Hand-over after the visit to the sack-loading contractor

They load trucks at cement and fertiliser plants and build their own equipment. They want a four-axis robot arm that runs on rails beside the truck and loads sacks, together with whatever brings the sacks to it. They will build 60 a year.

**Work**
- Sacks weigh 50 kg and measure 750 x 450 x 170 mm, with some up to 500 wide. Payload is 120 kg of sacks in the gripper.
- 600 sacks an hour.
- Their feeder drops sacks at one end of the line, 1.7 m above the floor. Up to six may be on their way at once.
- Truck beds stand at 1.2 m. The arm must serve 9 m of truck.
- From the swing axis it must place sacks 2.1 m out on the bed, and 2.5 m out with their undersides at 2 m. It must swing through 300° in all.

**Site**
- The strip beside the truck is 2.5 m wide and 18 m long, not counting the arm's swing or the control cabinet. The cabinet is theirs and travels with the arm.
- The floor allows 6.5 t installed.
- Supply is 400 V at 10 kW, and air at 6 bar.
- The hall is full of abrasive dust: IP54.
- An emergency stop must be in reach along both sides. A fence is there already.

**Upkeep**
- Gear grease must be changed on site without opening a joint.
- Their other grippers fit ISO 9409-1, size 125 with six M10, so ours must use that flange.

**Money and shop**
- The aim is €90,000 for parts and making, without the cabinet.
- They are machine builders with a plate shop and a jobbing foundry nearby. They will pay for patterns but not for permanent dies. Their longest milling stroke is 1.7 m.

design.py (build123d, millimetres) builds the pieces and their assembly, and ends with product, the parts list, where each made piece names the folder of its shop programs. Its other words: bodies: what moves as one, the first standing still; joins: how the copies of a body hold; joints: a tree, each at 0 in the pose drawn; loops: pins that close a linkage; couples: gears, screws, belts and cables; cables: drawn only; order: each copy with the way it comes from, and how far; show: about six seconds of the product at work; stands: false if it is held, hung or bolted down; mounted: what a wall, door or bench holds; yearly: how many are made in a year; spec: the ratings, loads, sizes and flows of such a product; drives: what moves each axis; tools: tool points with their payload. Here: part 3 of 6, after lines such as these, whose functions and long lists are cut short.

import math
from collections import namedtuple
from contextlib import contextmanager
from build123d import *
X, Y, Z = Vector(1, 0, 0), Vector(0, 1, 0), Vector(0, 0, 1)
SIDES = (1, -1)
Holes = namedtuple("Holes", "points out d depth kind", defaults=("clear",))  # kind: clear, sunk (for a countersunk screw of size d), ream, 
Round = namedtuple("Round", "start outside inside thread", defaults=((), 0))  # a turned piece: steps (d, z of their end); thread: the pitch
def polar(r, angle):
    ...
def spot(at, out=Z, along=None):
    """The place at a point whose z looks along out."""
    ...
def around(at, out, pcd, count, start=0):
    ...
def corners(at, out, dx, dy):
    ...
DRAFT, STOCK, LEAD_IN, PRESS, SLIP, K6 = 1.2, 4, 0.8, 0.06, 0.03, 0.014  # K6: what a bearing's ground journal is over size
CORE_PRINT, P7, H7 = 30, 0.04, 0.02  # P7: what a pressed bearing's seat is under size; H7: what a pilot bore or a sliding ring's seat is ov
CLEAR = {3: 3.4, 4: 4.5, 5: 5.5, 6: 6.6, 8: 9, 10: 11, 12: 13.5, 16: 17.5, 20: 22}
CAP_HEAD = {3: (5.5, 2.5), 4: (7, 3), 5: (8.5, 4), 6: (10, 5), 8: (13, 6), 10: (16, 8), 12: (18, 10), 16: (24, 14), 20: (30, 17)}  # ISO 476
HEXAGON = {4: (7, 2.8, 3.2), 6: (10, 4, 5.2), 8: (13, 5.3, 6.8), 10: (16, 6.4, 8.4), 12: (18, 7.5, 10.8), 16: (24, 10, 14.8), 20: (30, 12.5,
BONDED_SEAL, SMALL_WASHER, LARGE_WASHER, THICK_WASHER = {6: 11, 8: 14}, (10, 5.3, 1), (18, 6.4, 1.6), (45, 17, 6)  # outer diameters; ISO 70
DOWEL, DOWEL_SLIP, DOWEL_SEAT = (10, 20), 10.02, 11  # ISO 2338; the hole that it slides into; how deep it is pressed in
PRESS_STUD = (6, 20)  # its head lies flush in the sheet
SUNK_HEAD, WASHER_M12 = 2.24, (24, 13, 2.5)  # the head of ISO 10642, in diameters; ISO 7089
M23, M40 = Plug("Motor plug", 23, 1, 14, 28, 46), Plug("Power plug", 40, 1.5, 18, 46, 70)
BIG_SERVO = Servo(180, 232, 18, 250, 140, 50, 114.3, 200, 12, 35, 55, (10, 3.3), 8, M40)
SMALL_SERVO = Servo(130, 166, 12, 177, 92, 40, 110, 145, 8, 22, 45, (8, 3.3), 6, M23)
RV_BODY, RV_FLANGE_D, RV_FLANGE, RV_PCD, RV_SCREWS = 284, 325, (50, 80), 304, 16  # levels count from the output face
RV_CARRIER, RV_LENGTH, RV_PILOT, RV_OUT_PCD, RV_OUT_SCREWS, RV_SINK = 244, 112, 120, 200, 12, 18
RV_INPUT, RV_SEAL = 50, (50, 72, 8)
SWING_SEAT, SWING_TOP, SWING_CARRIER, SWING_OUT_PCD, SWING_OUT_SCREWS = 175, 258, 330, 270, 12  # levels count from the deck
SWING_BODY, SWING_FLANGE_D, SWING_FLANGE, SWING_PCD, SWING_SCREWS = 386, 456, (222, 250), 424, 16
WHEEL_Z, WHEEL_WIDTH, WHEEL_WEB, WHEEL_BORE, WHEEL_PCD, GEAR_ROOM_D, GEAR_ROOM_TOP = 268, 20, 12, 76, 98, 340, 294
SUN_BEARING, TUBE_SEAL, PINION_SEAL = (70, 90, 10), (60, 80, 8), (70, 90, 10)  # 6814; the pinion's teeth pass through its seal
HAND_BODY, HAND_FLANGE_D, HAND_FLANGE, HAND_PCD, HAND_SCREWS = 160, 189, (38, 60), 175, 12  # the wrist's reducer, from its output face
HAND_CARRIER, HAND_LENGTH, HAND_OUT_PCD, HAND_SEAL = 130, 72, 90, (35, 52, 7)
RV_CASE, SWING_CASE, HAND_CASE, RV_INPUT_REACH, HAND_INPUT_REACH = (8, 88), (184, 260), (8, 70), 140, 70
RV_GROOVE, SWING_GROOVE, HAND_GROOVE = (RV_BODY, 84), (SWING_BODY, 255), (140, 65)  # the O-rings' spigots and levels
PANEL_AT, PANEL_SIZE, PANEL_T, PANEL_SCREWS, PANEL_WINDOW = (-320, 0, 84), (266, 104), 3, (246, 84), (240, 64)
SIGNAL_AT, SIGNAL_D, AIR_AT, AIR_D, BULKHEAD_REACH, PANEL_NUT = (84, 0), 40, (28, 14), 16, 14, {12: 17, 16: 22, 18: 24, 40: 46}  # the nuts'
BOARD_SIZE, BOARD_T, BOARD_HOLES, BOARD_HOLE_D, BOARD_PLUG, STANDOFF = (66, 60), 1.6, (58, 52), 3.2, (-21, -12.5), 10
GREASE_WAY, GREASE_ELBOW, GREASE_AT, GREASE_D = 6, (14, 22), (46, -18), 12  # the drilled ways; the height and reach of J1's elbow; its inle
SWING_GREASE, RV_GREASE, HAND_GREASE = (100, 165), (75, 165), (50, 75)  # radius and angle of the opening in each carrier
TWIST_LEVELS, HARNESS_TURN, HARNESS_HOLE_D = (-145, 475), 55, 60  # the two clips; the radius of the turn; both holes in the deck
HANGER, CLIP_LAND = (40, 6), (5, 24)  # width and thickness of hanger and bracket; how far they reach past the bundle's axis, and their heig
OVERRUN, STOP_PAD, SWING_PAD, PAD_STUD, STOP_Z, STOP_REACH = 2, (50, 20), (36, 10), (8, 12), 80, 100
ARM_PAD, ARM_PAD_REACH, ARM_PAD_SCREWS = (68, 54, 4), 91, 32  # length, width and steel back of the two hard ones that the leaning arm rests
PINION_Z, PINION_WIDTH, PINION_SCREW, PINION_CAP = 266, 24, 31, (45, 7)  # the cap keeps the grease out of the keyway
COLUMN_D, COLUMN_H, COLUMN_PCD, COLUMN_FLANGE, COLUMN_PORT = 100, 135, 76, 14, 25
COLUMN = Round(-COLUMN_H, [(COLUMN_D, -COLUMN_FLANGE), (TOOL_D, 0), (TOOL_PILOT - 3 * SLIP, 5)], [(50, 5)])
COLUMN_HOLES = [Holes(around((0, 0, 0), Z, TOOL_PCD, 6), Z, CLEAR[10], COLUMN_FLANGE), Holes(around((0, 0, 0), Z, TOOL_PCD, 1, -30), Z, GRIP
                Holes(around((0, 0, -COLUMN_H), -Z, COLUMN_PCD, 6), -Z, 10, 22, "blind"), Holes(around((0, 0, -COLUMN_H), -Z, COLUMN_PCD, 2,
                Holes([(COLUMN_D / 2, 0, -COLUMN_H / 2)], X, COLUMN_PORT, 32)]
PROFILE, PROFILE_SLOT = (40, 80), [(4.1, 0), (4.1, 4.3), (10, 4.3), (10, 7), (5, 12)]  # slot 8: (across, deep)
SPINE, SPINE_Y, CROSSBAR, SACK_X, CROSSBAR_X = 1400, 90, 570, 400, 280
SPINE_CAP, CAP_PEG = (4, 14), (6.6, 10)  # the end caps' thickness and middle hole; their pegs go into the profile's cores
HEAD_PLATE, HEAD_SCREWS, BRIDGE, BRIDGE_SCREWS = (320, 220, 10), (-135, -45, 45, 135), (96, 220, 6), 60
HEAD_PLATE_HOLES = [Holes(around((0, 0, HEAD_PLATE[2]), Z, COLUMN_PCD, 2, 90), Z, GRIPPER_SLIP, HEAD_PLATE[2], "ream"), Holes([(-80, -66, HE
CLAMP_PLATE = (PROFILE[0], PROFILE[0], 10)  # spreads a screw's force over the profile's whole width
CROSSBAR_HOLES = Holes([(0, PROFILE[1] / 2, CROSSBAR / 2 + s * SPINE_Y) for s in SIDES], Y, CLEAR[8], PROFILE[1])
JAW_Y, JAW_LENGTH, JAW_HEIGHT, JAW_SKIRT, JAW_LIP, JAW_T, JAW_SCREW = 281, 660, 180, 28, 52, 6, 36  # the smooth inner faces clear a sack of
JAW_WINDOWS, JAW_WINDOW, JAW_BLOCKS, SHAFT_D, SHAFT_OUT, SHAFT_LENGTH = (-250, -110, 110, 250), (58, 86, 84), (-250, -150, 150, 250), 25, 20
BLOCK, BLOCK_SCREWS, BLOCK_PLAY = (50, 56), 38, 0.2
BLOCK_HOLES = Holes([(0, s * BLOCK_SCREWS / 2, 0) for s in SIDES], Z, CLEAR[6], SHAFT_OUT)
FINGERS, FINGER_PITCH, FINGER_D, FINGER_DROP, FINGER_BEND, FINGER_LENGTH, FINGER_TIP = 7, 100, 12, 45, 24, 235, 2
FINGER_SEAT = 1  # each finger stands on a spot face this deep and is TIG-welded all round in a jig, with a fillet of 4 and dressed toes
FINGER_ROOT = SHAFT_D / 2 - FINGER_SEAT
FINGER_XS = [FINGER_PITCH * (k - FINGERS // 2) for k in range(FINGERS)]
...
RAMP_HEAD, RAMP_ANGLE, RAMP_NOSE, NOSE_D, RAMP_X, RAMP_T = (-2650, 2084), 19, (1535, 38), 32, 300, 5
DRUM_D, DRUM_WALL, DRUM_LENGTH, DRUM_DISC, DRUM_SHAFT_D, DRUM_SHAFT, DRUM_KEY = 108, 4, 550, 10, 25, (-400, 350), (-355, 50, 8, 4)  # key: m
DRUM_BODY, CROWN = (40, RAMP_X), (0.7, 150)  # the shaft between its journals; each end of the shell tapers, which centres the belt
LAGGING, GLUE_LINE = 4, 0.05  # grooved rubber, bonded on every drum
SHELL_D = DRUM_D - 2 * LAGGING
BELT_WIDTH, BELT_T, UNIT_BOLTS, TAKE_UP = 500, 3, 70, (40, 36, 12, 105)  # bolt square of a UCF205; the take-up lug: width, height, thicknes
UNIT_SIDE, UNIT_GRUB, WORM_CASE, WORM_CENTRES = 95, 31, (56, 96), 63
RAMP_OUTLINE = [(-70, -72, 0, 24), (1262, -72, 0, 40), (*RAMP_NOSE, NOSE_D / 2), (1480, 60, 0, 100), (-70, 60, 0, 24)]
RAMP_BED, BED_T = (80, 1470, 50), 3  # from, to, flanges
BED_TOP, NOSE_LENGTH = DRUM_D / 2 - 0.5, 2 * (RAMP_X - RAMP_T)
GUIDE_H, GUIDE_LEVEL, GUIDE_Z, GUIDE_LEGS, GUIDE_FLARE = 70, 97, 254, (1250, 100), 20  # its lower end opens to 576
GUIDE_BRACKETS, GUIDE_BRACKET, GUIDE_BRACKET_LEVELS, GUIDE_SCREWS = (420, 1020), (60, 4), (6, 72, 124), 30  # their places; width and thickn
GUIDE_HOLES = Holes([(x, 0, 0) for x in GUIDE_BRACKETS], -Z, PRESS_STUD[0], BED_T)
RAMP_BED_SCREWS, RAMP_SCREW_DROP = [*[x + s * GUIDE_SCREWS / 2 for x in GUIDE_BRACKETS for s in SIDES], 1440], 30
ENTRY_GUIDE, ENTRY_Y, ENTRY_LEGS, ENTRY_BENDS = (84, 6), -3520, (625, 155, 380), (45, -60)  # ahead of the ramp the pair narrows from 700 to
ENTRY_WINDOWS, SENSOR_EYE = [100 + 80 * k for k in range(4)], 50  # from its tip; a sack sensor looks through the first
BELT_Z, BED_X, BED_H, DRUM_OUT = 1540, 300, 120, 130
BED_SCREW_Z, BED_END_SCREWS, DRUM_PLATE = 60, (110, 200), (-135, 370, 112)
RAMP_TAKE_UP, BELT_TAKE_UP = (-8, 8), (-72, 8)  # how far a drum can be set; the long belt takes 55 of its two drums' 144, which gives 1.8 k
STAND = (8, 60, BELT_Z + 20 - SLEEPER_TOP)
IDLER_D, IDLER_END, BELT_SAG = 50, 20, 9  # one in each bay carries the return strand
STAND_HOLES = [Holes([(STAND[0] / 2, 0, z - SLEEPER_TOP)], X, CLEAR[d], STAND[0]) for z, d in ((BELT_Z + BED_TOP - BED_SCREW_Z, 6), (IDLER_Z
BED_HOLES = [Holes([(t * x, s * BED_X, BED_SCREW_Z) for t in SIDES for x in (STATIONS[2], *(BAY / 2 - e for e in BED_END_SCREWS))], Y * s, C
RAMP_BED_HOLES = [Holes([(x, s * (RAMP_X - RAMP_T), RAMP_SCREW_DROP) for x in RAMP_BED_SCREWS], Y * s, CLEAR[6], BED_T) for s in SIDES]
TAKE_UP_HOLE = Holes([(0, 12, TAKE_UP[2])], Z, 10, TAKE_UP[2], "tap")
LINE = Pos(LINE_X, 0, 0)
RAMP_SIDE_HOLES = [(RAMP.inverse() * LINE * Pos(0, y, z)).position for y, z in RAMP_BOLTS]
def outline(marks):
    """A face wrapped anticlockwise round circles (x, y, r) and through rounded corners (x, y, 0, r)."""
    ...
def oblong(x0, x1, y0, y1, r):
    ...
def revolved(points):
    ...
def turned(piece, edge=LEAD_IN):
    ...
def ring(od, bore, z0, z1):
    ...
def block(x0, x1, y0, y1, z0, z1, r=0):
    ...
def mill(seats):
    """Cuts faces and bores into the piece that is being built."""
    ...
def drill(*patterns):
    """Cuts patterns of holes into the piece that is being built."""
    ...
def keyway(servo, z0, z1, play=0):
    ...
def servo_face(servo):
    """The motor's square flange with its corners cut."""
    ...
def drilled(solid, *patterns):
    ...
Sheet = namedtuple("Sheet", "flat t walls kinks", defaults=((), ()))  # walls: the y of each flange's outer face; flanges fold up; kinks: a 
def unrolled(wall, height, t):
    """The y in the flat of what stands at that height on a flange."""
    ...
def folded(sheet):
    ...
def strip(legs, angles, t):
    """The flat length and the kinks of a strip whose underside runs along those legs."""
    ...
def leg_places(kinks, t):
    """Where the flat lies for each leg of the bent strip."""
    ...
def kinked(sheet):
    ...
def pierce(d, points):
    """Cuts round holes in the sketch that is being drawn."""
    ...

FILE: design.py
# ================================================================ gripper
def make_gripper_column():
    return drilled(turned(COLUMN), *COLUMN_HOLES)


def head_plate_sheet():
    with BuildSketch() as flat:
        RectangleRounded(*HEAD_PLATE[:2], 10)
        pierce(CLEAR[10], around((0, 0, 0), Z, COLUMN_PCD, 6))
        pierce(CLEAR[8], [(x, s * SPINE_Y) for x in HEAD_SCREWS for s in SIDES])
    return Sheet(flat.sketch, HEAD_PLATE[2])


def make_head_plate():
    return drilled(folded(head_plate_sheet()), *HEAD_PLATE_HOLES)


def clamp_plate_sheet():
    return bolted_plate(*CLAMP_PLATE, CLEAR[8], [(0, 0)])


def make_clamp_plate():
    return folded(clamp_plate_sheet())


def profile_section():
    """Outline and voids of the 40 x 80 profile with six slots."""
    w, h = (v / 2 for v in PROFILE)
    slot = [*[(-u, v) for u, v in PROFILE_SLOT], *PROFILE_SLOT[::-1]]
    half = [*[(u, v - h) for u, v in slot], (w - 2, -h), (w, 2 - h), *[(w - v, y + u) for y in (-w, w) for u, v in slot], (w, h - 2), (w - 2, h)]
    web = [(17, -7), (17, 7), (11, 7), (5, 13)]
    ports = [[(x, y + s * w) for x, y in (polar(3.4, 30 * k) for k in range(12))] for s in SIDES]
    return half + [(-x, -y) for x, y in half], [web + [(-x, -y) for x, y in web], *ports]


def profile(length):
    rim, voids = profile_section()
    with BuildPart() as bar:
        with BuildSketch():
            Polygon(*rim, align=None)
            for void in voids:
                Polygon(*void, align=None, mode=Mode.SUBTRACT)
        extrude(amount=length)
    return bar.part


def make_gripper_spine():
    return profile(SPINE)


def make_gripper_crossbar():
    return drilled(profile(CROSSBAR), CROSSBAR_HOLES)


def side_plate_sheet():
    with BuildSketch() as flat:
        add(oblong(-JAW_LENGTH / 2, JAW_LENGTH / 2, -JAW_SKIRT - 2, unrolled(JAW_HEIGHT, JAW_LIP, JAW_T), 5))
        with Locations(*[(x, JAW_WINDOW[2]) for x in JAW_WINDOWS]):
            RectangleRounded(*JAW_WINDOW[:2], 5, mode=Mode.SUBTRACT)
        pierce(CLEAR[8], [(s * CROSSBAR_X, unrolled(JAW_HEIGHT, JAW_SCREW, JAW_T)) for s in SIDES])
    return Sheet(flat.sketch, JAW_T, [JAW_HEIGHT])


def make_side_plate():
    return drilled(folded(side_plate_sheet()), *JAW_HOLES)


def make_bearing_block():
    """One half of a split plain bearing; the shaft's axis lies in its top face."""
    with BuildPart() as half:
        Box(*BLOCK, SHAFT_OUT, align=(Align.CENTER, Align.CENTER, Align.MAX))
        Cylinder((SHAFT_D + BLOCK_PLAY) / 2, BLOCK[0], rotation=(0, 90, 0), mode=Mode.SUBTRACT)
        drill(BLOCK_HOLES)
    return half.part


def make_finger_shaft():
    with BuildPart() as shaft:
        Cylinder(SHAFT_D / 2, SHAFT_LENGTH, rotation=(0, 90, 0))
        with BuildSketch(Plane.XZ.offset(FINGER_ROOT)):
            with Locations(*[(x, 0) for x in FINGER_XS]):
                Circle(FINGER_D / 2)
        extrude(amount=FINGER_SEAT, mode=Mode.SUBTRACT)
        drill(FINGER_SHAFT_HOLES)
    return shaft.part


def make_finger():
    with BuildPart() as finger:
        with BuildLine():
            FilletPolyline((0, -FINGER_ROOT, 0), (0, -FINGER_DROP, 0), (0, -FINGER_DROP, FINGER_LENGTH), radius=FINGER_BEND)
        with BuildSketch(Plane.XZ.offset(FINGER_ROOT)):
            Circle(FINGER_D / 2)
        sweep()
        chamfer(finger.faces().filter_by(GeomType.PLANE).edges(), FINGER_TIP)
    return finger.part


def finger_lever_sheet():
    with BuildSketch() as flat:
        add(outline([(0, 0, SHAFT_OUT - 1.5), (LEVER, 0, PIVOT_EYE)]))
        pierce(SHAFT_D + 0.3, [(0, 0)])
    return Sheet(flat.sketch, LEVER_T)


def make_finger_lever():
    return drilled(folded(finger_lever_sheet()), LEVER_HOLES)


def cylinder_bracket_sheet():
    return Sheet(outline(BRACKET_OUTLINE), LEVER_T)


def make_cylinder_bracket():
    return drilled(folded(cylinder_bracket_sheet()), *BRACKET_HOLES)


def bridge_plate_sheet():
    with BuildSketch() as flat:
        RectangleRounded(*BRIDGE[:2], 10)
        pierce(CLEAR[8], corners((0, 0, 0), Z, BRIDGE_SCREWS, 2 * SPINE_Y))
        pierce(CLEAR[6], corners((0, 0, 0), Z, *PRESS_SCREWS))
    return Sheet(flat.sketch, BRIDGE[2])


def make_bridge_plate():
    return folded(bridge_plate_sheet())


def valve_shelf_sheet():
    with BuildSketch() as flat:
        RectangleRounded(VALVE[0], BRIDGE[1], 10)
        pierce(CLEAR[8], [(0, s * SPINE_Y) for s in SIDES])
        pierce(CLEAR[6], [(0, s * VALVE_SCREWS / 2) for s in SIDES])
    return Sheet(flat.sketch, BRIDGE[2])


def make_valve_shelf():
    return folded(valve_shelf_sheet())


def press_plate_sheet():
    length, width, rim, t = PRESS_PLATE
    with BuildSketch() as flat:
        RectangleRounded(length, 2 * unrolled(width / 2, rim, t), 8)
        pierce(CLEAR[6], corners((0, 0, 0), Z, *PRESS_SCREWS))
    return Sheet(flat.sketch, t, [s * width / 2 for s in SIDES])


def make_press_plate():
    return folded(press_plate_sheet())


# ================================================================ carriage
def deck_plate_sheet():
    with BuildSketch() as flat:
        RectangleRounded(*CARRIAGE, 10)
        with Locations((DRIVE_X, 0)):
            RectangleRounded(HATCH, HATCH, 25, mode=Mode.SUBTRACT)
        pierce(ACCESS_D, [*RUNNER_SCREWS, DECK_LEAD])
        pierce(HARNESS_HOLE_D, HARNESS_HOLES)
    return Sheet(flat.sketch, DECK_T + DECK_SKIM)


def make_deck_plate():
    return drilled(folded(deck_plate_sheet()._replace(t=DECK_T)), *DECK_HOLES)


def harness_hanger_sheet():
    """An upturned T: its stem is welded to the deck between the two legs of the harness, and its bar carries a clip for each."""
    (width, t), (past, height) = HANGER, CLIP_LAND
    top, reach = HANGER_DROP - height / 2, HARNESS_TURN + past
    half = [(width / 2, 0, 0), (width / 2, top, 0, 12), (reach, top, 0, 4), (reach, top + height, 0, 4)]
    return Sheet(outline([*half, *[(-x, *rest) for x, *rest in half[::-1]]]), t)


def make_harness_hanger():
    return drilled(folded(harness_hanger_sheet()), HANGER_HOLES)


def hatch_cover_sheet():
    with BuildSketch() as flat:
        RectangleRounded(HATCH_SCREWS + 30, HATCH_SCREWS + 30, 15)
        pierce(CLEAR[6], corners((0, 0, 0), Z, HATCH_SCREWS, HATCH_SCREWS))
    return Sheet(flat.sketch, PANEL_T)


def make_hatch_cover():
    return folded(hatch_cover_sheet())


def portal_sheet():
    with BuildSketch() as flat:
        Rectangle(2 * PORTAL_X, WALL_H, align=(Align.CENTER, Align.MIN))
        RectangleRounded(2 * TUNNEL[0], 2 * TUNNEL[1], 20, mode=Mode.SUBTRACT)
        pierce(PORTAL_HOLE_D, [(s * x, y) for x, y in PORTAL_HOLES for s in SIDES])
    return Sheet(flat.sketch, WALL_T)


def make_front_portal():
    return drilled(folded(portal_sheet()), TOW_HOLES)


def make_rear_portal():
    return drilled(folded(portal_sheet()), STOP_HOLES)


def wall_sheet():
    with BuildSketch() as flat:
        Rectangle(2 * (PORTAL_Y - WALL_T), WALL_H, align=(Align.CENTER, Align.MIN))
        pierce(WALL_HOLE_D, WALL_HOLES)
    return Sheet(flat.sketch, WALL_T)


def make_near_wall():
    return folded(wall_sheet())


def make_far_wall():
    return drilled(folded(wall_sheet()), TERMINAL_HOLES)


def inner_wall_sheet():
    with BuildSketch() as flat:
        Rectangle(2 * (PORTAL_Y - WALL_T), WALL_H, align=(Align.CENTER, Align.MIN))
        add(oblong(-300, 300, 60, WALL_H - 100, 60), mode=Mode.SUBTRACT)
    return Sheet(flat.sketch, WALL_T)


def make_inner_wall():
    return folded(inner_wall_sheet())


def sole_sheet(driven=False):
    with BuildSketch() as flat:
        add(oblong(CARRIAGE[0] / 2 - SOLE[0], CARRIAGE[0] / 2, -CARRIAGE[1] / 2, CARRIAGE[1] / 2, 10))
        pierce(ACCESS_D, SOLE_DRAINS)
        if driven:
            pierce(DRIVE_OPENING, [(-DRIVE_X, 0)])
    return Sheet(flat.sketch, SOLE[1])


def runner_holes(*places):
    return Holes([p for x, y in places for p in corners((x, y, SOLE_SKIM), Z, *RUNNER_HOLES)], -Z, CLEAR[10], SOLE[1] - SOLE_SKIM)


SOLE_HOLES, SHOE_HOLES = runner_holes(*[(GAUGE, y) for y in CARRIAGE_RUNNERS]), runner_holes((0, 0))
LIMIT_HOLE = Holes([(LIMIT_X, 0, SOLE_SKIM)], -Z, LIMIT_SWITCH[0] + 0.5, SOLE[1] - SOLE_SKIM)


def runner_seat(edge):
    return block(edge, CARRIAGE[0], -CARRIAGE[1], CARRIAGE[1], 0, SOLE_SKIM)


def make_sole():
    with BuildPart() as sole:
        add(folded(sole_sheet()))
        add(runner_seat(SOLE_EDGE), mode=Mode.SUBTRACT)
        drill(SOLE_HOLES)
    return sole.part


def make_drive_sole():
    with BuildPart() as sole:
        add(folded(sole_sheet(True)))
        add(runner_seat(DRIVE_SOLE_EDGE), mode=Mode.SUBTRACT)
        drill(SOLE_HOLES, *DRIVE_SOLE_HOLES, LIMIT_HOLE)
    return sole.part


def drive_plate_sheet():
    width, length, t = DRIVE_PLATE
    with BuildSketch() as flat:
        RectangleRounded(width, length, 10)
        pierce(GEARBOX_PILOT - 2 * STOCK, [(0, 0)])
        pierce(DRIVE_HOLE_D, corners((0, 0, 0), Z, *DRIVE_SCREWS))
        with Locations((0, length / 2)):
            SlotCenterToCenter(length - 2 * DRIVE_PIVOT, ECCENTRIC[0] + 0.4, rotation=90, mode=Mode.SUBTRACT)
    return Sheet(flat.sketch, t)


def make_drive_plate():
    with BuildPart() as plate:
        add(folded(drive_plate_sheet()))
        mill([GEARBOX_SEAT])
        drill(*DRIVE_PLATE_HOLES)
    return plate.part


# ================================================================ frames of square tube, each along z from 0
def square_tube(tube):
    with BuildPart() as bar:
        with BuildSketch():
            RectangleRounded(tube.side, tube.side, 2 * tube.wall)
            RectangleRounded(tube.side - 2 * tube.wall, tube.side - 2 * tube.wall, tube.wall, mode=Mode.SUBTRACT)
        extrude(amount=tube.length)
    return bar.part


def make_trestle_rail():
    return square_tube(TRESTLE_RAIL)


def make_trestle_pad():
    return drilled(flat_bar(*TRESTLE_PAD), PAD_HOLES)


def make_railing():
    return square_tube(RAILING)


def make_railing_post():
    return square_tube(RAILING_POST)


def make_railing_arm():
    return square_tube(RAILING_ARM)


def make_trestle_leg():
    return square_tube(TRESTLE_LEG)


def make_trestle_cross_tube():
    return square_tube(TRESTLE_CROSS)


def make_trestle_tie():
    return square_tube(TRESTLE_TIE)


def make_track_beam():
    return drilled(square_tube(TRACK_BEAM), TRACK_BEAM_HOLES)


def make_rack_beam():
    return drilled(square_tube(TRACK_BEAM), RACK_BEAM_HOLES)


def make_cabinet_arm():
    return drilled(square_tube(CABINET_ARM), *CABINET_ARM_HOLES)


def make_sleeper():
    return square_tube(SLEEPER)


def make_frame_rail():
    return drilled(square_tube(FRAME_RAIL), FRAME_RAIL_HOLES)


def make_frame_cross_tube():
    return square_tube(FRAME_CROSS)


def make_table_post():
    return drilled(square_tube(TABLE_POST), CLEAT_HOLES)


def make_ramp_post():
    return drilled(square_tube(RAMP_POST), RAMP_POST_HOLES)


def make_crush_sleeve():
    return ring(CRUSH_SLEEVE[0], CRUSH_SLEEVE[0] - 2 * CRUSH_SLEEVE[1], -FRAME_RAIL.side, 0)


def make_outrigger():
    return square_tube(OUTRIGGER)


def make_side_rail():
    return square_tube(SIDE_RAIL)


def make_frame_leg():
    return square_tube(FRAME_LEG)


def make_tow_bar():
    return square_tube(TOW_BAR)


def make_brace():
    with BuildPart() as brace:
        with Locations((0, 0, -BRACE.side)):
            add(square_tube(BRACE._replace(length=BRACE.length + 2 * BRACE.side)))
        split(bisect_by=Plane((0, 0, 0), z_dir=(-1, 0, 1)))
        split(bisect_by=Plane((0, 0, BRACE.length), z_dir=(-1, 0, -1)))
    return brace.part


def flat_bar(width, thick, length):
    return block(-width / 2, width / 2, -thick / 2, thick / 2, 0, length)


def rail_seat(land, holes):
    with BuildPart() as seat:
        add([block(-RAIL_SEAT[0] / 2, RAIL_SEAT[0] / 2, 0, SEAT_LENGTH, 0, SEAT_FLOOR), block(*land, 0, SEAT_LENGTH, 0, RAIL_SEAT[1])])
        drill(holes)
    return seat.part


def make_rail_seat():
    return rail_seat(RAIL_SEAT_LAND, RAIL_SEAT_HOLES)


def make_rack_seat():
    return rail_seat(RACK_SEAT_LAND, RACK_SEAT_HOLES)


def make_buffer_post():
    return drilled(flat_bar(*BUFFER_POST), BUFFER_HOLE)


def make_bed_stand():
    return drilled(flat_bar(*STAND), *STAND_HOLES)


def make_limit_cam():
    return flat_bar(*LIMIT_CAM)


def make_trough_bracket():
    return drilled(flat_bar(*TROUGH_BRACKET), TROUGH_BRACKET_HOLES)


def bolted_plate(width, height, t, d=0, points=()):
    with BuildSketch() as flat:
        RectangleRounded(width, height, 6)
        if points:
            pierce(d, points)
    return Sheet(flat.sketch, t)


def floor_plate_sheet():
    side, t = FLOOR_PLATE
    return bolted_plate(side, side, t, CLEAR[16], corners((0, 0, 0), Z, side - 50, side - 50))  # for M16 anchors


def make_floor_plate():
    return folded(floor_plate_sheet())


def joint_plate_sheet():
    return bolted_plate(*JOINT_PLATE, CLEAR[12], JOINT_BOLTS)


def make_joint_plate():
    return drilled(folded(joint_plate_sheet()), JOINT_DOWELS)


def tow_plate_sheet():
    return bolted_plate(*TOW_PLATE, CLEAR[10], [(0, s * TOW_SCREWS / 2) for s in SIDES])


def make_tow_plate():
    return folded(tow_plate_sheet())


def shoe_sheet():
    return bolted_plate(*SHOE, SOLE[1])


def make_shoe():
    with BuildPart() as shoe:
        add(folded(shoe_sheet()))
        split(bisect_by=Plane.XY.offset(SOLE_SKIM))
        drill(SHOE_HOLES)
    return shoe.part


def switch_plate_sheet():
    return bolted_plate(*SWITCH_PLATE)


def make_switch_plate():
    return drilled(folded(switch_plate_sheet()), SWITCH_PLATE_HOLES)


def motor_shelf_sheet():
    return bolted_plate(2 * FRAME_X + 20, *SHELF)


def make_motor_shelf():
    return drilled(folded(motor_shelf_sheet()), SHELF_HOLES)


def track_foot_sheet():
    reach, width, height, t = TRACK_FOOT
    top, low = unrolled(width / 2, height, t), unrolled(width / 2, 52, t)
    with BuildSketch() as flat:
        Polygon((0, -top), (16, -top), (reach, -low), (reach, low), (16, top), (0, top), align=None)
        pierce(FOOT_HOLE_D, [(FOOT_HOLE_X, s * FOOT_HOLES / 2) for s in SIDES])
        pierce(CLEAR[20], [(FOOT_HOLE_X, 0)])
    return Sheet(flat.sketch, t, [s * width / 2 for s in SIDES])


def make_track_foot():
    return folded(track_foot_sheet())


# ================================================================ table, ramp and long belt
def table_side_sheet():
    """y runs down from the teeth, between which the fingers pass."""
    with BuildSketch() as flat:
        Rectangle(TABLE_LENGTH, unrolled(TABLE_H, TABLE_LIP, TABLE_T), align=(Align.CENTER, Align.MIN))
        with GridLocations(FINGER_PITCH, 0, ROLLERS, 1):
            RectangleRounded(NOTCH[0], 2 * NOTCH[1], 4, mode=Mode.SUBTRACT)
        pierce(CLEAR[8], [(x, TABLE_Z + TABLE_H - ROLLER_Z) for x in TEETH])
        with Locations(*[(TABLE_Y - y, unrolled(TABLE_H, TABLE_LIP, TABLE_T)) for y in ROLLER_YS[::ROLLERS // 2]]):
            RectangleRounded(70, 2 * (TABLE_LIP - BELT_LANES[1] - 1), 4, mode=Mode.SUBTRACT)  # the motors' belts pass the lip
    return Sheet(flat.sketch, TABLE_T, [TABLE_H])


def make_table_side():
    return folded(table_side_sheet())


def channel_sheet(x0, x1, half, flange, t):
    reach = unrolled(half, flange, t)
    return Sheet(oblong(x0, x1, -reach, reach, 4), t, [s * half for s in SIDES])


def end_stop_sheet():
    return channel_sheet(-END_STOP[0] / 2, END_STOP[0] / 2, ROLLER_LENGTH / 2, END_STOP[1], TABLE_T)


def make_end_stop():
    return folded(end_stop_sheet())


def belt_bed_sheet():
    return channel_sheet(-BAY / 2, BAY / 2, BED_X, BED_H, BED_T)


def make_belt_bed():
    return drilled(folded(belt_bed_sheet()), *BED_HOLES)


def chain_trough_sheet():
    sheet = channel_sheet(-TROUGH_LENGTH / 2, TROUGH_LENGTH / 2, TROUGH[0] / 2, TROUGH[1], PANEL_T)
    with BuildSketch() as flat:
        add(sheet.flat)
        pierce(CLEAR[6], [(CHAIN_ANCHOR - TROUGH_YS[1], s * TROUGH_STUDS / 2) for s in SIDES])
        pierce(OUTLET_D, [(OUTLET_X, 0)])  # where no lines pass, it lets the dust out
    return sheet._replace(flat=flat.sketch)


def make_chain_trough():
    return drilled(folded(chain_trough_sheet()), TROUGH_HOLES)


def make_glide_bar():
    leg, t = GLIDE_BAR
    with BuildPart() as bar:
        with BuildSketch():
            Polygon((0, 0), (leg, 0), (leg, t), (t, t), (t, leg), (0, leg), align=None)
        extrude(amount=TROUGH_LENGTH)
    return bar.part


def chain_bracket_sheet():
    """A channel on its side, between the cabinet's arm and the chain's moving end."""
    (reach, t), (width, length, _, _) = CHAIN_BRACKET, CHAIN_END
    sheet = channel_sheet(-width / 2, width / 2, CHAIN_DROP / 2, reach + length / 2, t)
    with BuildSketch() as flat:
        add(sheet.flat)
        pierce(CLEAR[6], corners((0, 0, 0), Z, TROUGH_STUDS, 2 * unrolled(CHAIN_DROP / 2, reach, t)))
    return sheet._replace(flat=flat.sketch)


def make_chain_bracket():
    return folded(chain_bracket_sheet())


def ramp_bed_sheet():
    return channel_sheet(*RAMP_BED[:2], RAMP_X - RAMP_T, RAMP_BED[2], BED_T)


def make_ramp_bed():
    return drilled(folded(ramp_bed_sheet()), *RAMP_BED_HOLES)


def drum_slots(out, back):
    """Slots for a drum's shaft and the bolts of its bearing, in the sketch that is being drawn."""
    with Locations(((out + back) / 2, 0)):
        SlotCenterToCenter(back - out, DRUM_BODY[0] + 5, mode=Mode.SUBTRACT)
        with GridLocations(UNIT_BOLTS, UNIT_BOLTS, 2, 2):
            SlotCenterToCenter(back - out, CLEAR[10], mode=Mode.SUBTRACT)

def ramp_side_sheet():
    with BuildSketch() as flat:
        add(outline(RAMP_OUTLINE))
        drum_slots(*RAMP_TAKE_UP)
        pierce(CLEAR[8], [RAMP_NOSE, *RAMP_SIDE_HOLES])
        pierce(CLEAR[6], [(x, BED_TOP - RAMP_SCREW_DROP) for x in RAMP_BED_SCREWS])
    return Sheet(flat.sketch, RAMP_T)


def make_ramp_side():
    return folded(ramp_side_sheet())


def drum_plate_sheet():
    with BuildSketch() as flat:
        add(oblong(*DRUM_PLATE[:2], -DRUM_PLATE[2] / 2, DRUM_PLATE[2] / 2, 12))
        drum_slots(*BELT_TAKE_UP)
        pierce(CLEAR[6], [(DRUM_OUT + x, BED_TOP - BED_SCREW_Z) for x in BED_END_SCREWS])
    return Sheet(flat.sketch, RAMP_T)


def make_drum_plate():
    return folded(drum_plate_sheet())


def take_up_lug_sheet():
    return Sheet(outline([(-TAKE_UP[0] / 2, 0, 0), (TAKE_UP[0] / 2, 0, 0), (TAKE_UP[0] / 2, TAKE_UP[1], 0, 10), (-TAKE_UP[0] / 2, TAKE_UP[1], 0, 10)]), TAKE_UP[2])


def make_take_up_lug():
    return drilled(folded(take_up_lug_sheet()), TAKE_UP_HOLE)


def ramp_guide_sheet():
    """Its underside faces the sacks."""
    length, kinks = strip(GUIDE_LEGS, [GUIDE_FLARE], BED_T)
    return Sheet(oblong(0, length, -GUIDE_H / 2, GUIDE_H / 2, 8), BED_T, kinks=kinks)


def make_ramp_guide():
    return drilled(kinked(ramp_guide_sheet()), GUIDE_HOLES)


def guide_bracket_sheet():
    """It rises from the ramp's side and steps in over its edge."""
    (width, t), (foot, knee, top) = GUIDE_BRACKET, GUIDE_BRACKET_LEVELS
    length, kinks = strip((knee - foot, RAMP_X - GUIDE_Z - BED_T, top - knee), (90, -90), t)
    with BuildSketch() as flat:
        add(oblong(0, length, -width / 2, width / 2, 6))
        pierce(CLEAR[6], [*[(BED_TOP - RAMP_SCREW_DROP - foot, s * GUIDE_SCREWS / 2) for s in SIDES], (length - top + GUIDE_LEVEL, 0)])
    return Sheet(flat.sketch, t, kinks=kinks)


def make_guide_bracket():
    return kinked(guide_bracket_sheet())


ENTRY_LENGTH, ENTRY_KINKS = strip(ENTRY_LEGS, ENTRY_BENDS, ENTRY_GUIDE[1])
ENTRY_STUD = leg_places(ENTRY_KINKS, ENTRY_GUIDE[1])[-1] * spot((ENTRY_LENGTH - ENTRY_WINDOWS[0] + SENSOR_EYE, 40 - ENTRY_GUIDE[0], 0), -Z, -Y)
ENTRY_STUD_HOLE = Holes([(ENTRY_STUD * Pos(0, 0, -ENTRY_GUIDE[1])).position], -Plane(ENTRY_STUD).z_dir, PRESS_STUD[0], ENTRY_GUIDE[1])
ENTRY_GUIDES = [LINE * spot((s * (FRAME_OUT + ENTRY_GUIDE[1] / 2) + ENTRY_GUIDE[1] / 2, ENTRY_Y, FRAME_Z), -X, -Y) for s in SIDES]
ENTRY_SENSOR = ENTRY_GUIDES[0] * ENTRY_STUD


def entry_guide_sheet(way=1):
    height, t = ENTRY_GUIDE
    with BuildSketch() as flat:
        add(oblong(0, ENTRY_LENGTH, 20 - height, 20, 8))
        pierce(CLEAR[8], [(ENTRY_Y - y, 0) for y in ENTRY_BOLT_YS] + [(ENTRY_LENGTH - x, 40 - height) for x in ENTRY_WINDOWS])
    return Sheet(flat.sketch, t, kinks=[(x, way * angle) for x, angle in ENTRY_KINKS])


def make_entry_guide():
    return drilled(kinked(entry_guide_sheet()), ENTRY_STUD_HOLE)


def make_far_entry_guide():
    return kinked(entry_guide_sheet(-1))


def crown(d):
    r, half, (drop, taper) = d / 2, DRUM_LENGTH / 2, CROWN
    return [(r - drop, -half), (r, taper - half), (r, half - taper), (r - drop, half)]


def make_drum_shell():
    return revolved([*crown(SHELL_D), *[(SHELL_D / 2 - DRUM_WALL, s * DRUM_LENGTH / 2) for s in SIDES]])


def make_drum_lagging():
    return revolved([*crown(DRUM_D), *crown(SHELL_D + 2 * GLUE_LINE)[::-1]])


def drum_disc_sheet():
    with BuildSketch() as flat:
        Circle(SHELL_D / 2 - DRUM_WALL - 0.2)
        pierce(DRUM_BODY[0] + 0.4, [(0, 0)])
    return Sheet(flat.sketch, DRUM_DISC)


def make_drum_disc():
    return folded(drum_disc_sheet())


def drum_shaft_steps(start):
    (body, half), journal_d = DRUM_BODY, DRUM_SHAFT_D - SLIP
    return Round(start, [(journal_d, -half), (body, half), (journal_d, DRUM_SHAFT[1])])


def make_tail_drum_shaft():
    return turned(drum_shaft_steps(-DRUM_SHAFT[1]))


def make_drum_shaft():
    middle, length, width, depth = DRUM_KEY
    with BuildPart() as shaft:
        add(turned(drum_shaft_steps(DRUM_SHAFT[0])))
        with BuildSketch(Plane.YZ.offset(DRUM_SHAFT_D / 2 - depth)):
            with Locations((0, middle)):
                SlotOverall(length, width, rotation=90)
        extrude(amount=depth, mode=Mode.SUBTRACT)
    return shaft.part


# ================================================================ bought: fasteners
def make_cap_screw(d, length):
    head, key = CAP_HEAD[d]
    with BuildPart() as screw:
        add(revolved([(0, -length), (d / 2 - 0.4, -length), (d / 2, 0.4 - length), (d / 2, 0), (head / 2, 0), (head / 2, 0.9 * d), (0.44 * head, d), (0, d)]))
        with BuildSketch(Plane.XY.offset(d)):
            RegularPolygon(key / 2, 6, major_radius=False)
        extrude(amount=-0.55 * d, mode=Mode.SUBTRACT)
    return screw.part


def make_sunk_screw(d, length):
    head = SUNK_HEAD * d / 2
    with BuildPart() as screw:
        add(revolved([(0, -length), (d / 2 - 0.4, -length), (d / 2, 0.4 - length), (d / 2, d / 2 - head), (head, 0), (0, 0)]))
        with BuildSketch():
            RegularPolygon((CAP_HEAD[d][1] - 1) / 2, 6, major_radius=False)
        extrude(amount=-0.4 * d, mode=Mode.SUBTRACT)
    return screw.part


def hexagon(flats, height, bore=0):
    with BuildPart() as head:
        with BuildSketch():
            RegularPolygon(flats / 2, 6, major_radius=False)
            if bore:
                Circle(bore / 2, mode=Mode.SUBTRACT)
        extrude(amount=height)
    return head.part


def make_bolt(d, length):
    with BuildPart() as bolt:
        add([hexagon(*HEXAGON[d][:2]), ring(d, 0, -length, 0)])
    return bolt.part


def make_nut(d):
    return hexagon(HEXAGON[d][0], HEXAGON[d][2], d)


def make_lock_nut(d):
    flats, _, height = HEXAGON[d]
    with BuildPart() as nut:
        add(make_nut(d))
        with Locations((0, 0, height)):
            Cone(0.47 * flats, 0.4 * flats, max(0.35 * height, 1.8), align=(Align.CENTER, Align.CENTER, Align.MIN))
        Hole(d / 2)
    return nut.part


def make_washer(od, bore, t):
    return ring(od, bore, 0, t)


def make_press_stud():
    return ring(PRESS_STUD[0], 0, 0, PRESS_STUD[1])


def make_bonded_seal(d):
    return ring(BONDED_SEAL[d], d + 0.7, 0, 1)


def make_pinion_cap():
    return turned(Round(0, [PINION_CAP], [(0, 2), (PINION_CAP[0] - 4, PINION_CAP[1])]), 0.5)


def make_tube_plug(tube):
    """Its ribs, which bend over in the tube."""
    out, inside = tube.side / 2, tube.side / 2 - tube.wall
    with BuildPart() as cap:
        add([block(-out, out, -out, out, 0, 4, 2 * tube.wall), block(-inside, inside, -inside, inside, -18, 0, tube.wall)])
        add(block(4 - inside, inside - 4, 4 - inside, inside - 4, -18, 0), mode=Mode.SUBTRACT)
    return cap.part


def make_locknut(size):
    with BuildPart() as nut:
        add(turned(Round(0, [(size.nut_d, size.nut)], [(size.bore, size.nut)]), 0.5))
        with PolarLocations(size.nut_d / 2, 4):
            Box(5, 6, 3 * size.nut, mode=Mode.SUBTRACT)
    return nut.part


def make_slot_nut():
    with BuildPart() as nut:
        add(block(-11, 11, -6.3, 6.3, -10.3, -PROFILE_SLOT[1][1]))
        Hole(4)
    return nut.part


def make_dowel(d, length):
    return turned(Round(0, [(d, length)]), 0.4)


def make_shoulder_screw():
    with BuildPart() as screw:
        add(turned(Round(-PIVOT_SHOULDER - PIVOT_THREAD[1], [(PIVOT_THREAD[0], -PIVOT_SHOULDER), (PIVOT_D - 0.05, 0), (18, 9)]), 0.3))
        with Locations((0, 0, 4)):
            add(hexagon(6, 5), mode=Mode.SUBTRACT)
    return screw.part


def make_set_screw():
    with BuildPart() as screw:
        add(turned(Round(-8, [(6, 0)]), 0.5))
        with Locations((0, 0, -3)):
            add(hexagon(3, 3), mode=Mode.SUBTRACT)
    return screw.part


def make_drum_key():
    with BuildPart() as key:
        with BuildSketch():
            SlotOverall(*DRUM_KEY[1:3])
        extrude(amount=7)
    return key.part


def make_standoff():
    return hexagon(5.5, STANDOFF, 3)


def make_buffer(d, height, stud, reach):
    with BuildPart() as buffer:
        add([turned(Round(0, [(d, height)]), 3), ring(stud, 0, -reach, 0)])
    return buffer.part


def make_arm_pad():
    length, width, back = ARM_PAD
    with BuildPart() as pad:
        add(block(-length / 2, length / 2, -width / 2, width / 2, 0, STOP_PAD[1], 4))
        with Locations(*[(s * ARM_PAD_SCREWS / 2, 0, STOP_PAD[1]) for s in SIDES]):
            CounterBoreHole(CLEAR[6] / 2, 5.5, STOP_PAD[1] - back)
    return pad.part


def make_grease_plug():
    with BuildPart() as plug:
        add(turned(Round(-8, [(8, 0)]), 0.5))
        with Locations((0, 0, -4)):
            add(hexagon(4, 4), mode=Mode.SUBTRACT)
    return plug.part


def make_grease_elbow():
    height, reach = GREASE_ELBOW
    with BuildPart() as elbow:
        add([hexagon(12, 5), turned(Round(-8, [(8, 0), (11, height + 6)]), 0.5), spot((0, 0, height), X) * ring(10, 0, 0, reach)])
        add([ring(4.2, 0, -8, height + 3), spot((0, 0, height), X) * ring(4, 0, 0, reach)], mode=Mode.SUBTRACT)
    return elbow.part


def make_grease_inlet():
    """A bulkhead union for the hose, with the nipple's thread in its collar."""
    return turned(Round(-BULKHEAD_REACH, [(GREASE_D, 0), (GREASE_D + 6, 8)], [(4, 0), (8, 8)]), 0.5)


def make_grease_nipple():
    with BuildPart() as nipple:
        add([hexagon(9, 4), turned(Round(-6, [(8, 0), (4.5, 7), (6.5, 11)]))])
    return nipple.part


# ================================================================ bought: bearings and seals
def raceway(size, z):
    """The radius of a taper roller bearing's cup, z from its back."""
    return (size.bore + size.od) / 4 + size.roller / 2 + (z - size.cup / 2) / 4


def make_cup(size):
    return revolved([(raceway(size, 0), 0), (size.od / 2 - 1, 0), (size.od / 2, 1), (size.od / 2, size.cup), (raceway(size, size.cup), size.cup)])


def make_cone(size):
    """The inner ring with its set of rollers."""
    front, rib = size.width - size.cone, size.width - 3
    low, high = (raceway(size, z) - size.roller for z in (front, rib))
    middle, lean = (front + rib) / 2 + 0.5, math.atan(1 / 4)
    with BuildPart() as cone:
        add(revolved([(size.bore / 2, front), (low, front), (high, rib), (high + size.roller / 3, rib), (high + size.roller / 3, size.width), (size.bore / 2 + 1, size.width), (size.bore / 2, size.width - 1)]))
        with PolarLocations(raceway(size, middle) - 0.04 - size.roller / 2 / math.cos(lean), size.rollers, 9):
            with Locations((0, 0, middle)):
                Cylinder(size.roller / 2, 0.6 * size.cone, rotation=(0, math.degrees(lean), 0))
    return cone.part


def make_outer_ring(bore, od, width):
    r = (bore + od) / 4
    return revolved([(r + 2, 0), (od / 2, 0), (od / 2, width), (r + 2, width), (r + 2, 0.7 * width), (r + 3.5, width / 2), (r + 2, 0.3 * width)])


def make_inner_ring(bore, od, width):
    """With its balls and seals."""
    r = (bore + od) / 4 - 0.05
    return revolved([(bore / 2, 0), (r - 2, 0), (r - 2, 1), (r + 2, 1), (r + 2, 0.3 * width), (r + 3.5, width / 2), (r + 2, 0.7 * width), (r + 2, width - 1), (r - 2, width - 1), (r - 2, width), (bore / 2, width)])


def make_spine_cap():
    (w, h), (t, hole), (peg, reach) = (v / 2 for v in PROFILE), SPINE_CAP, CAP_PEG
    with BuildPart() as cap:
        add(block(-w, w, -h, h, 0, t, 4))
        Hole(hole / 2)
        with Locations(*[(0, s * w) for s in SIDES]):
            add(turned(Round(-reach, [(peg, 1)]), 0.5))
    return cap.part


def make_pivot_bush():
    with BuildPart() as bush:
        add(turned(Round(0, [(PIVOT_BUSH, LEVER_T)], [(PIVOT_D, LEVER_T)]), 0.3))
        add(block(0, PIVOT_BUSH, -0.1, 0.1, 0, LEVER_T), mode=Mode.SUBTRACT)  # its joint
    return bush.part


def make_seal(bore, od, width):
    r, out = bore / 2, od / 2
    return revolved([(r + 1.5, 0), (out, 0), (out, width), (out - 2, width), (out - 2, 2), (r + 3, 2), (r + 3, width - 0.5), (r + 1.5, width - 0.5), (r, 0.7 * width)])


def make_o_ring(bore, cord):
    with BuildPart() as seal:
        Torus((bore + cord) / 2, cord / 2)
    return seal.part


def make_bearing_unit_housing():
    with BuildPart() as housing:
        with BuildSketch():
            RectangleRounded(UNIT_SIDE, UNIT_SIDE, (UNIT_SIDE - UNIT_BOLTS) / 2)
        extrude(amount=14)
        add(revolved([(0, 14), (34, 14), (31, 27), (0, 27)]))
        add(revolved([(0, 0), (17, 0), (17, 11), (21, 11), (21, 21), (17, 21), (17, 25), (26, 25), (26, 27), (0, 27)]), mode=Mode.SUBTRACT)
        with GridLocations(UNIT_BOLTS, UNIT_BOLTS, 2, 2):
            Hole(6)
    return housing.part


GRUB_THREAD = Holes([(17, 0, UNIT_GRUB)], X, 6, 4.5, "tap")


def make_bearing_unit_ring():
    return drilled(turned(Round(1.7, [(33.8, 11.05), (41.9, 20.95), (33.8, 35.8)], [(DRUM_SHAFT_D, 35.8)]), 0), GRUB_THREAD)


def rail_section(y0, y1, play):
    w, h, n = RAIL[0] / 2 + play, RAIL[1], RAIL[2] / 2 + play
    half = [(w, -play), (w, 13), (n, 17), (n, 20), (w, 23), (w, h + play)]
    with BuildPart() as bar:
        with BuildSketch(Plane.XZ.offset(-y1)):
            Polygon(*half, *[(-x, z) for x, z in half[::-1]], align=None)
        extrude(amount=y1 - y0)
    return bar.part


def counterbored(bar, ys, top):
    with BuildPart() as piece:
        add(bar)
        with Locations(*[(0, y, top) for y in ys]):
            CounterBoreHole(4.5, 7, 10, top)
    return piece.part


def make_rail():
    return counterbored(rail_section(*RAIL_SPAN, 0), RAIL_SCREWS, RAIL[1])


def make_runner_block():
    width, length, top = RUNNER
    with BuildPart() as runner:
        add([block(-34, 34, -length / 2, length / 2, 7.5, top - 2), block(-width / 2, width / 2, -53, 53, top - 18, top)])
        add(rail_section(-length, length, 0.05), mode=Mode.SUBTRACT)
        with GridLocations(*RUNNER_HOLES, 2, 2):
            Hole(5)
    return runner.part


def make_rack():
    return counterbored(block(-RACK[0] / 2, RACK[0] / 2, *RACK_SPAN, 0, RACK[1]), RACK_SCREWS, RACK[1])


def track_key(z0, z1, play=0):
    return block(GEARBOX_SHAFT / 2 - 4, GEARBOX_SHAFT / 2 + TRACK_KEY[1] - play, -TRACK_KEY[0] / 2, TRACK_KEY[0] / 2, z0, z1)


def make_track_pinion():
    """Drawn to its pitch circle, with two threads for a puller."""
    with BuildPart() as pinion:
        add(turned(Round(0, [(TRACK_PINION_D, 30), (60, TRACK_HUB)], [(END_WASHER[0] + 2, END_RECESS), (GEARBOX_SHAFT + H7, TRACK_HUB)])))
        add(track_key(0, TRACK_HUB), mode=Mode.SUBTRACT)
        drill(Holes(around((0, 0, 0), -Z, 59, 2, 90), -Z, 6, 12, "blind"))
    return pinion.part


def make_eccentric_bush():
    """Its screw's axis is z, and it stands on the sole."""
    (d, throw), (flats, head), high = ECCENTRIC, ECCENTRIC_HEAD, DRIVE_PLATE[2] + 1
    with BuildPart() as bush:
        add([Pos(0, throw) * turned(Round(0, [(d, high + 1)]), 0.5), Pos(0, 0, high) * hexagon(flats, head)])
        Hole(5.1)
    return bush.part


# ================================================================ bought: servos and reducers
def servo_plugs(servo):
    return servo.power, M23


def servo_sockets(servo):
    """Where the power and the encoder socket stand."""
    return [spot((0, -servo.side / 2, servo.length - servo.cap - back), -Y) for back in (30 + (servo.power.d + M23.d) / 2, 20)]


def make_servo_stator(servo):
    """Flange on z = 0, housing with its winding and the two sockets."""
    rear = servo.length - servo.cap
    with BuildPart() as stator:
        extrude(servo_face(servo), rear, dir=Z)
        with BuildSketch(Plane.XY.offset(servo.flange)):
            with PolarLocations(servo.pcd / 2 + 20, 4, 45):
                SlotCenterToCenter(40, 2.4 * servo.screw)
        extrude(amount=rear, mode=Mode.SUBTRACT)
        with BuildSketch(Plane.XY.offset(servo.flange + 6)):  # cooling grooves
            with PolarLocations(servo.side / 2, 4):
                with GridLocations(0, servo.side / 7, 1, 4):
                    Rectangle(5, servo.side / 18)
        extrude(amount=rear - servo.flange - servo.power.d - 56, mode=Mode.SUBTRACT)
        add(ring(servo.spigot - SLIP, 0, -4, 0))
        for place, size in zip(servo_sockets(servo), servo_plugs(servo)):
            half = size.d / 2 + 1
            with Locations(place):
                add([block(-half, half, -half, half, -1, 4, 3), ring(size.thread, 0, 4, 4 + size.reach)])
        add([ring(servo.shaft + 0.1, 0, -4, rear), ring(servo.side / 2 + 1, 0, 26, rear - 36), ring(servo.cap_d - 14, 0, rear - 32, rear)], mode=Mode.SUBTRACT)
        with PolarLocations(servo.pcd / 2, 4, 45):
            Hole(CLEAR[servo.screw] / 2)
    return stator.part


def make_servo_rotor(servo):
    """Shaft with its key, magnets and brake disc."""
    rear = servo.length - servo.cap
    with BuildPart() as rotor:
        add(turned(Round(-servo.reach, [(servo.shaft, 26.2), (servo.side / 2, rear - 36.2), (servo.shaft, rear - 31), (servo.cap_d - 22, rear - 26.3), (servo.shaft, rear), (10, rear + 14)]), 0.5))
        add(keyway(servo, 3 - servo.reach, -10, 0.3))
        add(ring(servo.end_screw, 0, -servo.reach, 19 - servo.reach), mode=Mode.SUBTRACT)
    return rotor.part


def make_servo_brake(servo):
    rear = servo.length - servo.cap
    return ring(servo.cap_d - 14, servo.shaft + 4, rear - 26, rear)


def make_servo_encoder(servo):
    rear = servo.length - servo.cap
    with BuildPart() as encoder:
        add(ring(servo.cap_d, 0, rear, servo.length))
        fillet(encoder.edges().sort_by(Axis.Z)[-1], 9)
        add([ring(10.2, 0, rear, rear + 15), ring(servo.cap_d - 8, 48, rear, servo.length - 8)], mode=Mode.SUBTRACT)
    return encoder.part


def make_motor_plug(size):
    return turned(Round(0, [(size.d, size.reach + 6), (size.d - 4, size.length - 8), (size.d // 2 + 4, size.length)], [(size.thread, size.reach), (0, size.length)]))


def cycloid_case(body, carrier, z0, z1, flange_d, flange, pcd, count, screw, groove):
    """The pin ring with the outer races of its main bearings, a bolt flange and an O-ring groove."""
    third = (z1 - z0) / 3
    with BuildPart() as case:
        add(turned(Round(z0, [(body - SLIP, flange[0]), (flange_d, flange[1]), (groove[0] - SLIP, z1)], [(carrier + 0.1, z0 + third), (carrier - 15.9, z1 - third), (carrier + 0.1, z1)]), 0.5))
        add(ring(groove[0], groove[0] - 3.2, groove[1] - 1.4, groove[1] + 1.4), mode=Mode.SUBTRACT)
        drill(Holes(around((0, 0, flange[1]), Z, pcd, count, 180 / count), Z, CLEAR[screw], flange[1] - flange[0]))
    return case.part


def cycloid_carrier(carrier, z0, z1):
    """The steps of an output carrier that runs in a case from z0 to z1."""
    third = (z1 - z0) / 3
    return [(carrier, z0 + third - 0.05), (carrier - 16, z1 - third + 0.05)]


def make_shoulder_reducer_case():
    return cycloid_case(RV_BODY, RV_CARRIER, *RV_CASE, RV_FLANGE_D, RV_FLANGE, RV_PCD, RV_SCREWS, 12, RV_GROOVE)


def make_shoulder_reducer_carrier():
    with BuildPart() as carrier:
        add(turned(Round(-5, [(RV_PILOT - SLIP, 0), *cycloid_carrier(RV_CARRIER, *RV_CASE), (RV_CARRIER, RV_LENGTH)], [(0, 20), (34, RV_LENGTH)]), 0.5))
        with Locations((0, 0, RV_LENGTH)):
            with PolarLocations(48, 3):  # spur gears on the three eccentric shafts
                add(turned(Round(0, [(62, 4), (20, 8)]), 0))
            with PolarLocations(RV_OUT_PCD / 2, RV_OUT_SCREWS):
                CounterBoreHole(CLEAR[16] / 2, 13, RV_SINK)
            with PolarLocations(RV_GREASE[0], 3, RV_GREASE[1]):  # the grease's way past the cycloid discs
                Hole(5)
    return carrier.part


def input_gear(servo, hub, stem, reach):
    with BuildPart() as gear:
        add(turned(Round(-reach, [(stem, -servo.reach - 6), (hub, -8)], [(CLEAR[servo.end_screw], -servo.reach), (servo.shaft + 0.02, -8)])))
        add(keyway(servo, -servo.reach, -8), mode=Mode.SUBTRACT)
    return gear.part


def make_shoulder_input_gear():
    return input_gear(BIG_SERVO, RV_INPUT, 32, RV_INPUT_REACH)


def make_swing_reducer_case():
    return cycloid_case(SWING_BODY, SWING_CARRIER, *SWING_CASE, SWING_FLANGE_D, SWING_FLANGE, SWING_PCD, SWING_SCREWS, 12, SWING_GROOVE)


SWING_THREADS = Holes(around((0, 0, SWING_SEAT), -Z, SWING_OUT_PCD, SWING_OUT_SCREWS), -Z, 16, 30, "blind")
SUN_THREADS = Holes(around((0, 0, WHEEL_Z), Z, WHEEL_PCD, 6), Z, 8, 9, "tap")
HAND_THREADS = Holes(around((0, 0, 0), -Z, HAND_OUT_PCD, 6, 30), -Z, 10, 18, "blind")
HAND_DOWELS = Holes(around((0, 0, 0), -Z, HAND_OUT_PCD, 2), -Z, DOWEL_SLIP, DOWEL_SEAT, "dowel")
GEARBOX_THREADS = [Holes(around((0, 0, 0), -Z, GEARBOX_PCD, 4, 45), -Z, 10, 18, "blind"), Holes(around((0, 0, GEARBOX_H), Z, SMALL_SERVO.pcd, 4, 45), Z, 8, 16, "blind")]


def make_swing_reducer_carrier():
    return drilled(turned(Round(SWING_SEAT, [*cycloid_carrier(SWING_CARRIER - SLIP, *SWING_CASE), (SWING_CARRIER, SWING_TOP)], [(WHEEL_BORE + 0.1, SWING_TOP)]), 0.5), SWING_THREADS,
                   Holes([(*polar(*SWING_GREASE), SWING_TOP)], Z, 10, SWING_TOP - SWING_SEAT))


def make_swing_reducer_sun():
    top = GEAR_ROOM_TOP + SUN_BEARING[2]
    return drilled(turned(Round(SWING_SEAT + 20, [(WHEEL_BORE, WHEEL_Z - 9), (120, WHEEL_Z), (WHEEL_BORE, GEAR_ROOM_TOP), (SUN_BEARING[0] + K6, top)], [(TUBE_SEAL[0] + 3, top)]), 0.4), SUN_THREADS)


def make_wrist_reducer_case():
    return cycloid_case(HAND_BODY, HAND_CARRIER, *HAND_CASE, HAND_FLANGE_D, HAND_FLANGE, HAND_PCD, HAND_SCREWS, 8, HAND_GROOVE)


def make_wrist_reducer_carrier():
    return drilled(turned(Round(0, [*cycloid_carrier(HAND_CARRIER, *HAND_CASE), (HAND_CARRIER, HAND_LENGTH)], [(0, 30), (22, 64), (40, HAND_LENGTH)]), 0.5), HAND_THREADS, HAND_DOWELS,
                   Holes([(*polar(*HAND_GREASE), HAND_LENGTH)], Z, GREASE_WAY, HAND_LENGTH))


def make_wrist_input_gear():
    return input_gear(SMALL_SERVO, HAND_SEAL[0], 20, HAND_INPUT_REACH)


def grease_screws(*places):
    """Adds the heads of fill and drain plugs to the gear case that is being built."""
    add([place * Pos(0, 0, -1) * hexagon(13, 7) for place in places])


def make_track_gearbox_case():
    with BuildPart() as case:
        add(turned(Round(-GEARBOX_COLLAR, [(GEARBOX_PILOT - SLIP, 0), (GEARBOX_D, GEARBOX_H - 25)])))
        extrude(Plane.XY.offset(GEARBOX_H - 26) * servo_face(SMALL_SERVO), 26, dir=Z)
        add(turned(Round(-GEARBOX_COLLAR, [(40.1, 40), (90.1, 90), (40.1, GEARBOX_H - 6), (SMALL_SERVO.spigot, GEARBOX_H)]), 0), mode=Mode.SUBTRACT)
        drill(*GEARBOX_THREADS)
        grease_screws(*[spot(PLUG_WAY * (GEARBOX_D / 2) + Z * z, PLUG_WAY) for z in GEARBOX_PLUGS])
    return case.part


END_THREAD = Holes([(0, 0, TRACK_PINION_Z + END_RECESS + 1)], -Z, 12, 28, "blind")


def make_track_gearbox_shaft():
    end, shoulder = END_THREAD.points[0][2], TRACK_PINION_Z + TRACK_HUB
    with BuildPart() as shaft:
        add([turned(Round(end, [(GEARBOX_SHAFT, shoulder), (40, 40.1), (90, 89.9)]), 0.5), track_key(end + 3, shoulder - 3, 0.3)])
        drill(END_THREAD)
    return shaft.part


def make_track_gearbox_input():
    with BuildPart() as sleeve:
        add(turned(Round(90.5, [(40, GEARBOX_H - 8)], [(0, GEARBOX_H - SMALL_SERVO.reach), (SMALL_SERVO.shaft, GEARBOX_H - 8)]), 0.5))
        add(keyway(SMALL_SERVO, GEARBOX_H - SMALL_SERVO.reach, GEARBOX_H), mode=Mode.SUBTRACT)
    return sleeve.part


# ================================================================ bought: conveyor parts
def induction_motor(d, z0, z1):
    with BuildPart() as motor:
        add(turned(Round(z0, [(d - 14, z1 - 70), (d + 4, z1)]), 5))
        with BuildSketch(Plane.XY.offset(z0 + 10)):
            with PolarLocations(d / 2 - 5, 24):
                Rectangle(10, 3)
        extrude(amount=z1 - z0 - 78)
        add(block(d / 2 - 16, d / 2 + 34, -36, 36, z0 + 30, z0 + 104, 6))
    return motor.part


def make_table_gearmotor_case():
    with BuildPart() as case:
        add([turned(Round(34, [(60, 60), (140, 172)]), 4), induction_motor(140, 168, 380)])
        add(block(-72, 72, -GEARMOTOR_H, 12 - GEARMOTOR_H, GEARMOTOR_FOOT_Z - 48, GEARMOTOR_FOOT_Z + 48))
        add(block(-40, 40, -GEARMOTOR_H, 0, GEARMOTOR_FOOT_Z - 44, GEARMOTOR_FOOT_Z + 44))
        add(turned(Round(34, [(22.1, 70), (90.1, 100)]), 0), mode=Mode.SUBTRACT)
        with Locations(*[spot(p, Y) for p in corners((0, 12 - GEARMOTOR_H, GEARMOTOR_FOOT_Z), Y, *GEARMOTOR_FEET)]):
            add([ring(CLEAR[8], 0, -12, 0), ring(24, 0, 0, 150)], mode=Mode.SUBTRACT)
        grease_screws(spot((0, 70, 116), Y), spot((*polar(70, 215), GEARMOTOR_FOOT_Z), Vector(polar(1, 215))))
    return case.part


def make_table_gearmotor_shaft():
    return turned(Round(BELT_LANES[1] - 3, [(GEARMOTOR_PULLEY, 28), (22, 70.1), (90, 99.9)]), 0.5)


WORM_THREADS = Holes(corners((0, 0, 0), -Z, UNIT_BOLTS, UNIT_BOLTS), -Z, 10, 18, "blind")


def make_drum_gearmotor_case(d, neck, length):
    with BuildPart() as case:
        half, worm_side = WORM_CASE
        add(block(-half, half, -worm_side, half, 0, 92, 14))
        with Locations(spot((half - 2, -WORM_CENTRES, 74), X, Z)):
            add([ring(110, 0, 0, neck + 5), induction_motor(d, neck, length)])
        add(turned(Round(0, [(40.1, 30), (80.1, 62), (40.1, 92)]), 0), mode=Mode.SUBTRACT)
        drill(WORM_THREADS)
        grease_screws(Pos(-40, -78, 92), Pos(40, 36, 92))  # one high and one low, both on the ramp and on the long belt
    return case.part


def make_drum_gearmotor_hub():
    with BuildPart() as hub:
        add(turned(Round(1, [(40, 30.1), (80, 61.9), (40, 92)], [(DRUM_SHAFT_D + 0.02, 92)]), 0.5))
        add(block(0, DRUM_SHAFT_D / 2 + 3.3, -DRUM_KEY[2] / 2, DRUM_KEY[2] / 2, 0, 92), mode=Mode.SUBTRACT)
    return hub.part


def roller_shell(steps, length, end=3):
    """A tube with a bearing in each end."""
    return turned(Round(end, [*steps[:-1], (steps[-1], length - end)], [(15.1, 30), (steps[-1] - 4, length - 30), (15.1, length - end)]), 0.5)


def axle_threads(length):
    return [Holes([(0, 0, 0)], -Z, 8, 18, "blind"), Holes([(0, 0, length)], Z, 8, 18, "blind")]


def roller_axle(length):
    return drilled(turned(Round(0, [(15, 30.1), (18, 32), (15, length - 32), (18, length - 30.1), (15, length)]), 0), *axle_threads(length))


def make_roller():
    return roller_shell([(ROLLER_HEAD, 25), ROLLER_D], ROLLER_LENGTH)


def make_roller_axle():
    return roller_axle(ROLLER_LENGTH)


def make_nose_roller():
    return roller_shell([NOSE_D], NOSE_LENGTH)


def make_nose_axle():
    return roller_axle(NOSE_LENGTH)


def make_return_roller():
    return roller_shell([IDLER_D], 2 * BED_X, IDLER_END)


def make_return_axle():
    return roller_axle(2 * BED_X)


def belt(wheels, t, z0, z1):
    """A closed belt over wheels (x, y, r); r is negative where its outside runs on one."""
    with BuildPart() as loop:
        with BuildSketch(Plane.XY.offset(z0)):
            add(outline([(x, y, r + t) for x, y, r in wheels]))
            add(outline(wheels), mode=Mode.SUBTRACT)
        extrude(amount=z1 - z0)
    return loop.part


def make_link_belt():
    return belt([(0, 0, ROLLER_HEAD / 2), (-FINGER_PITCH, 0, ROLLER_HEAD / 2)], LINK_BELT[1], 0, LINK_BELT[0])
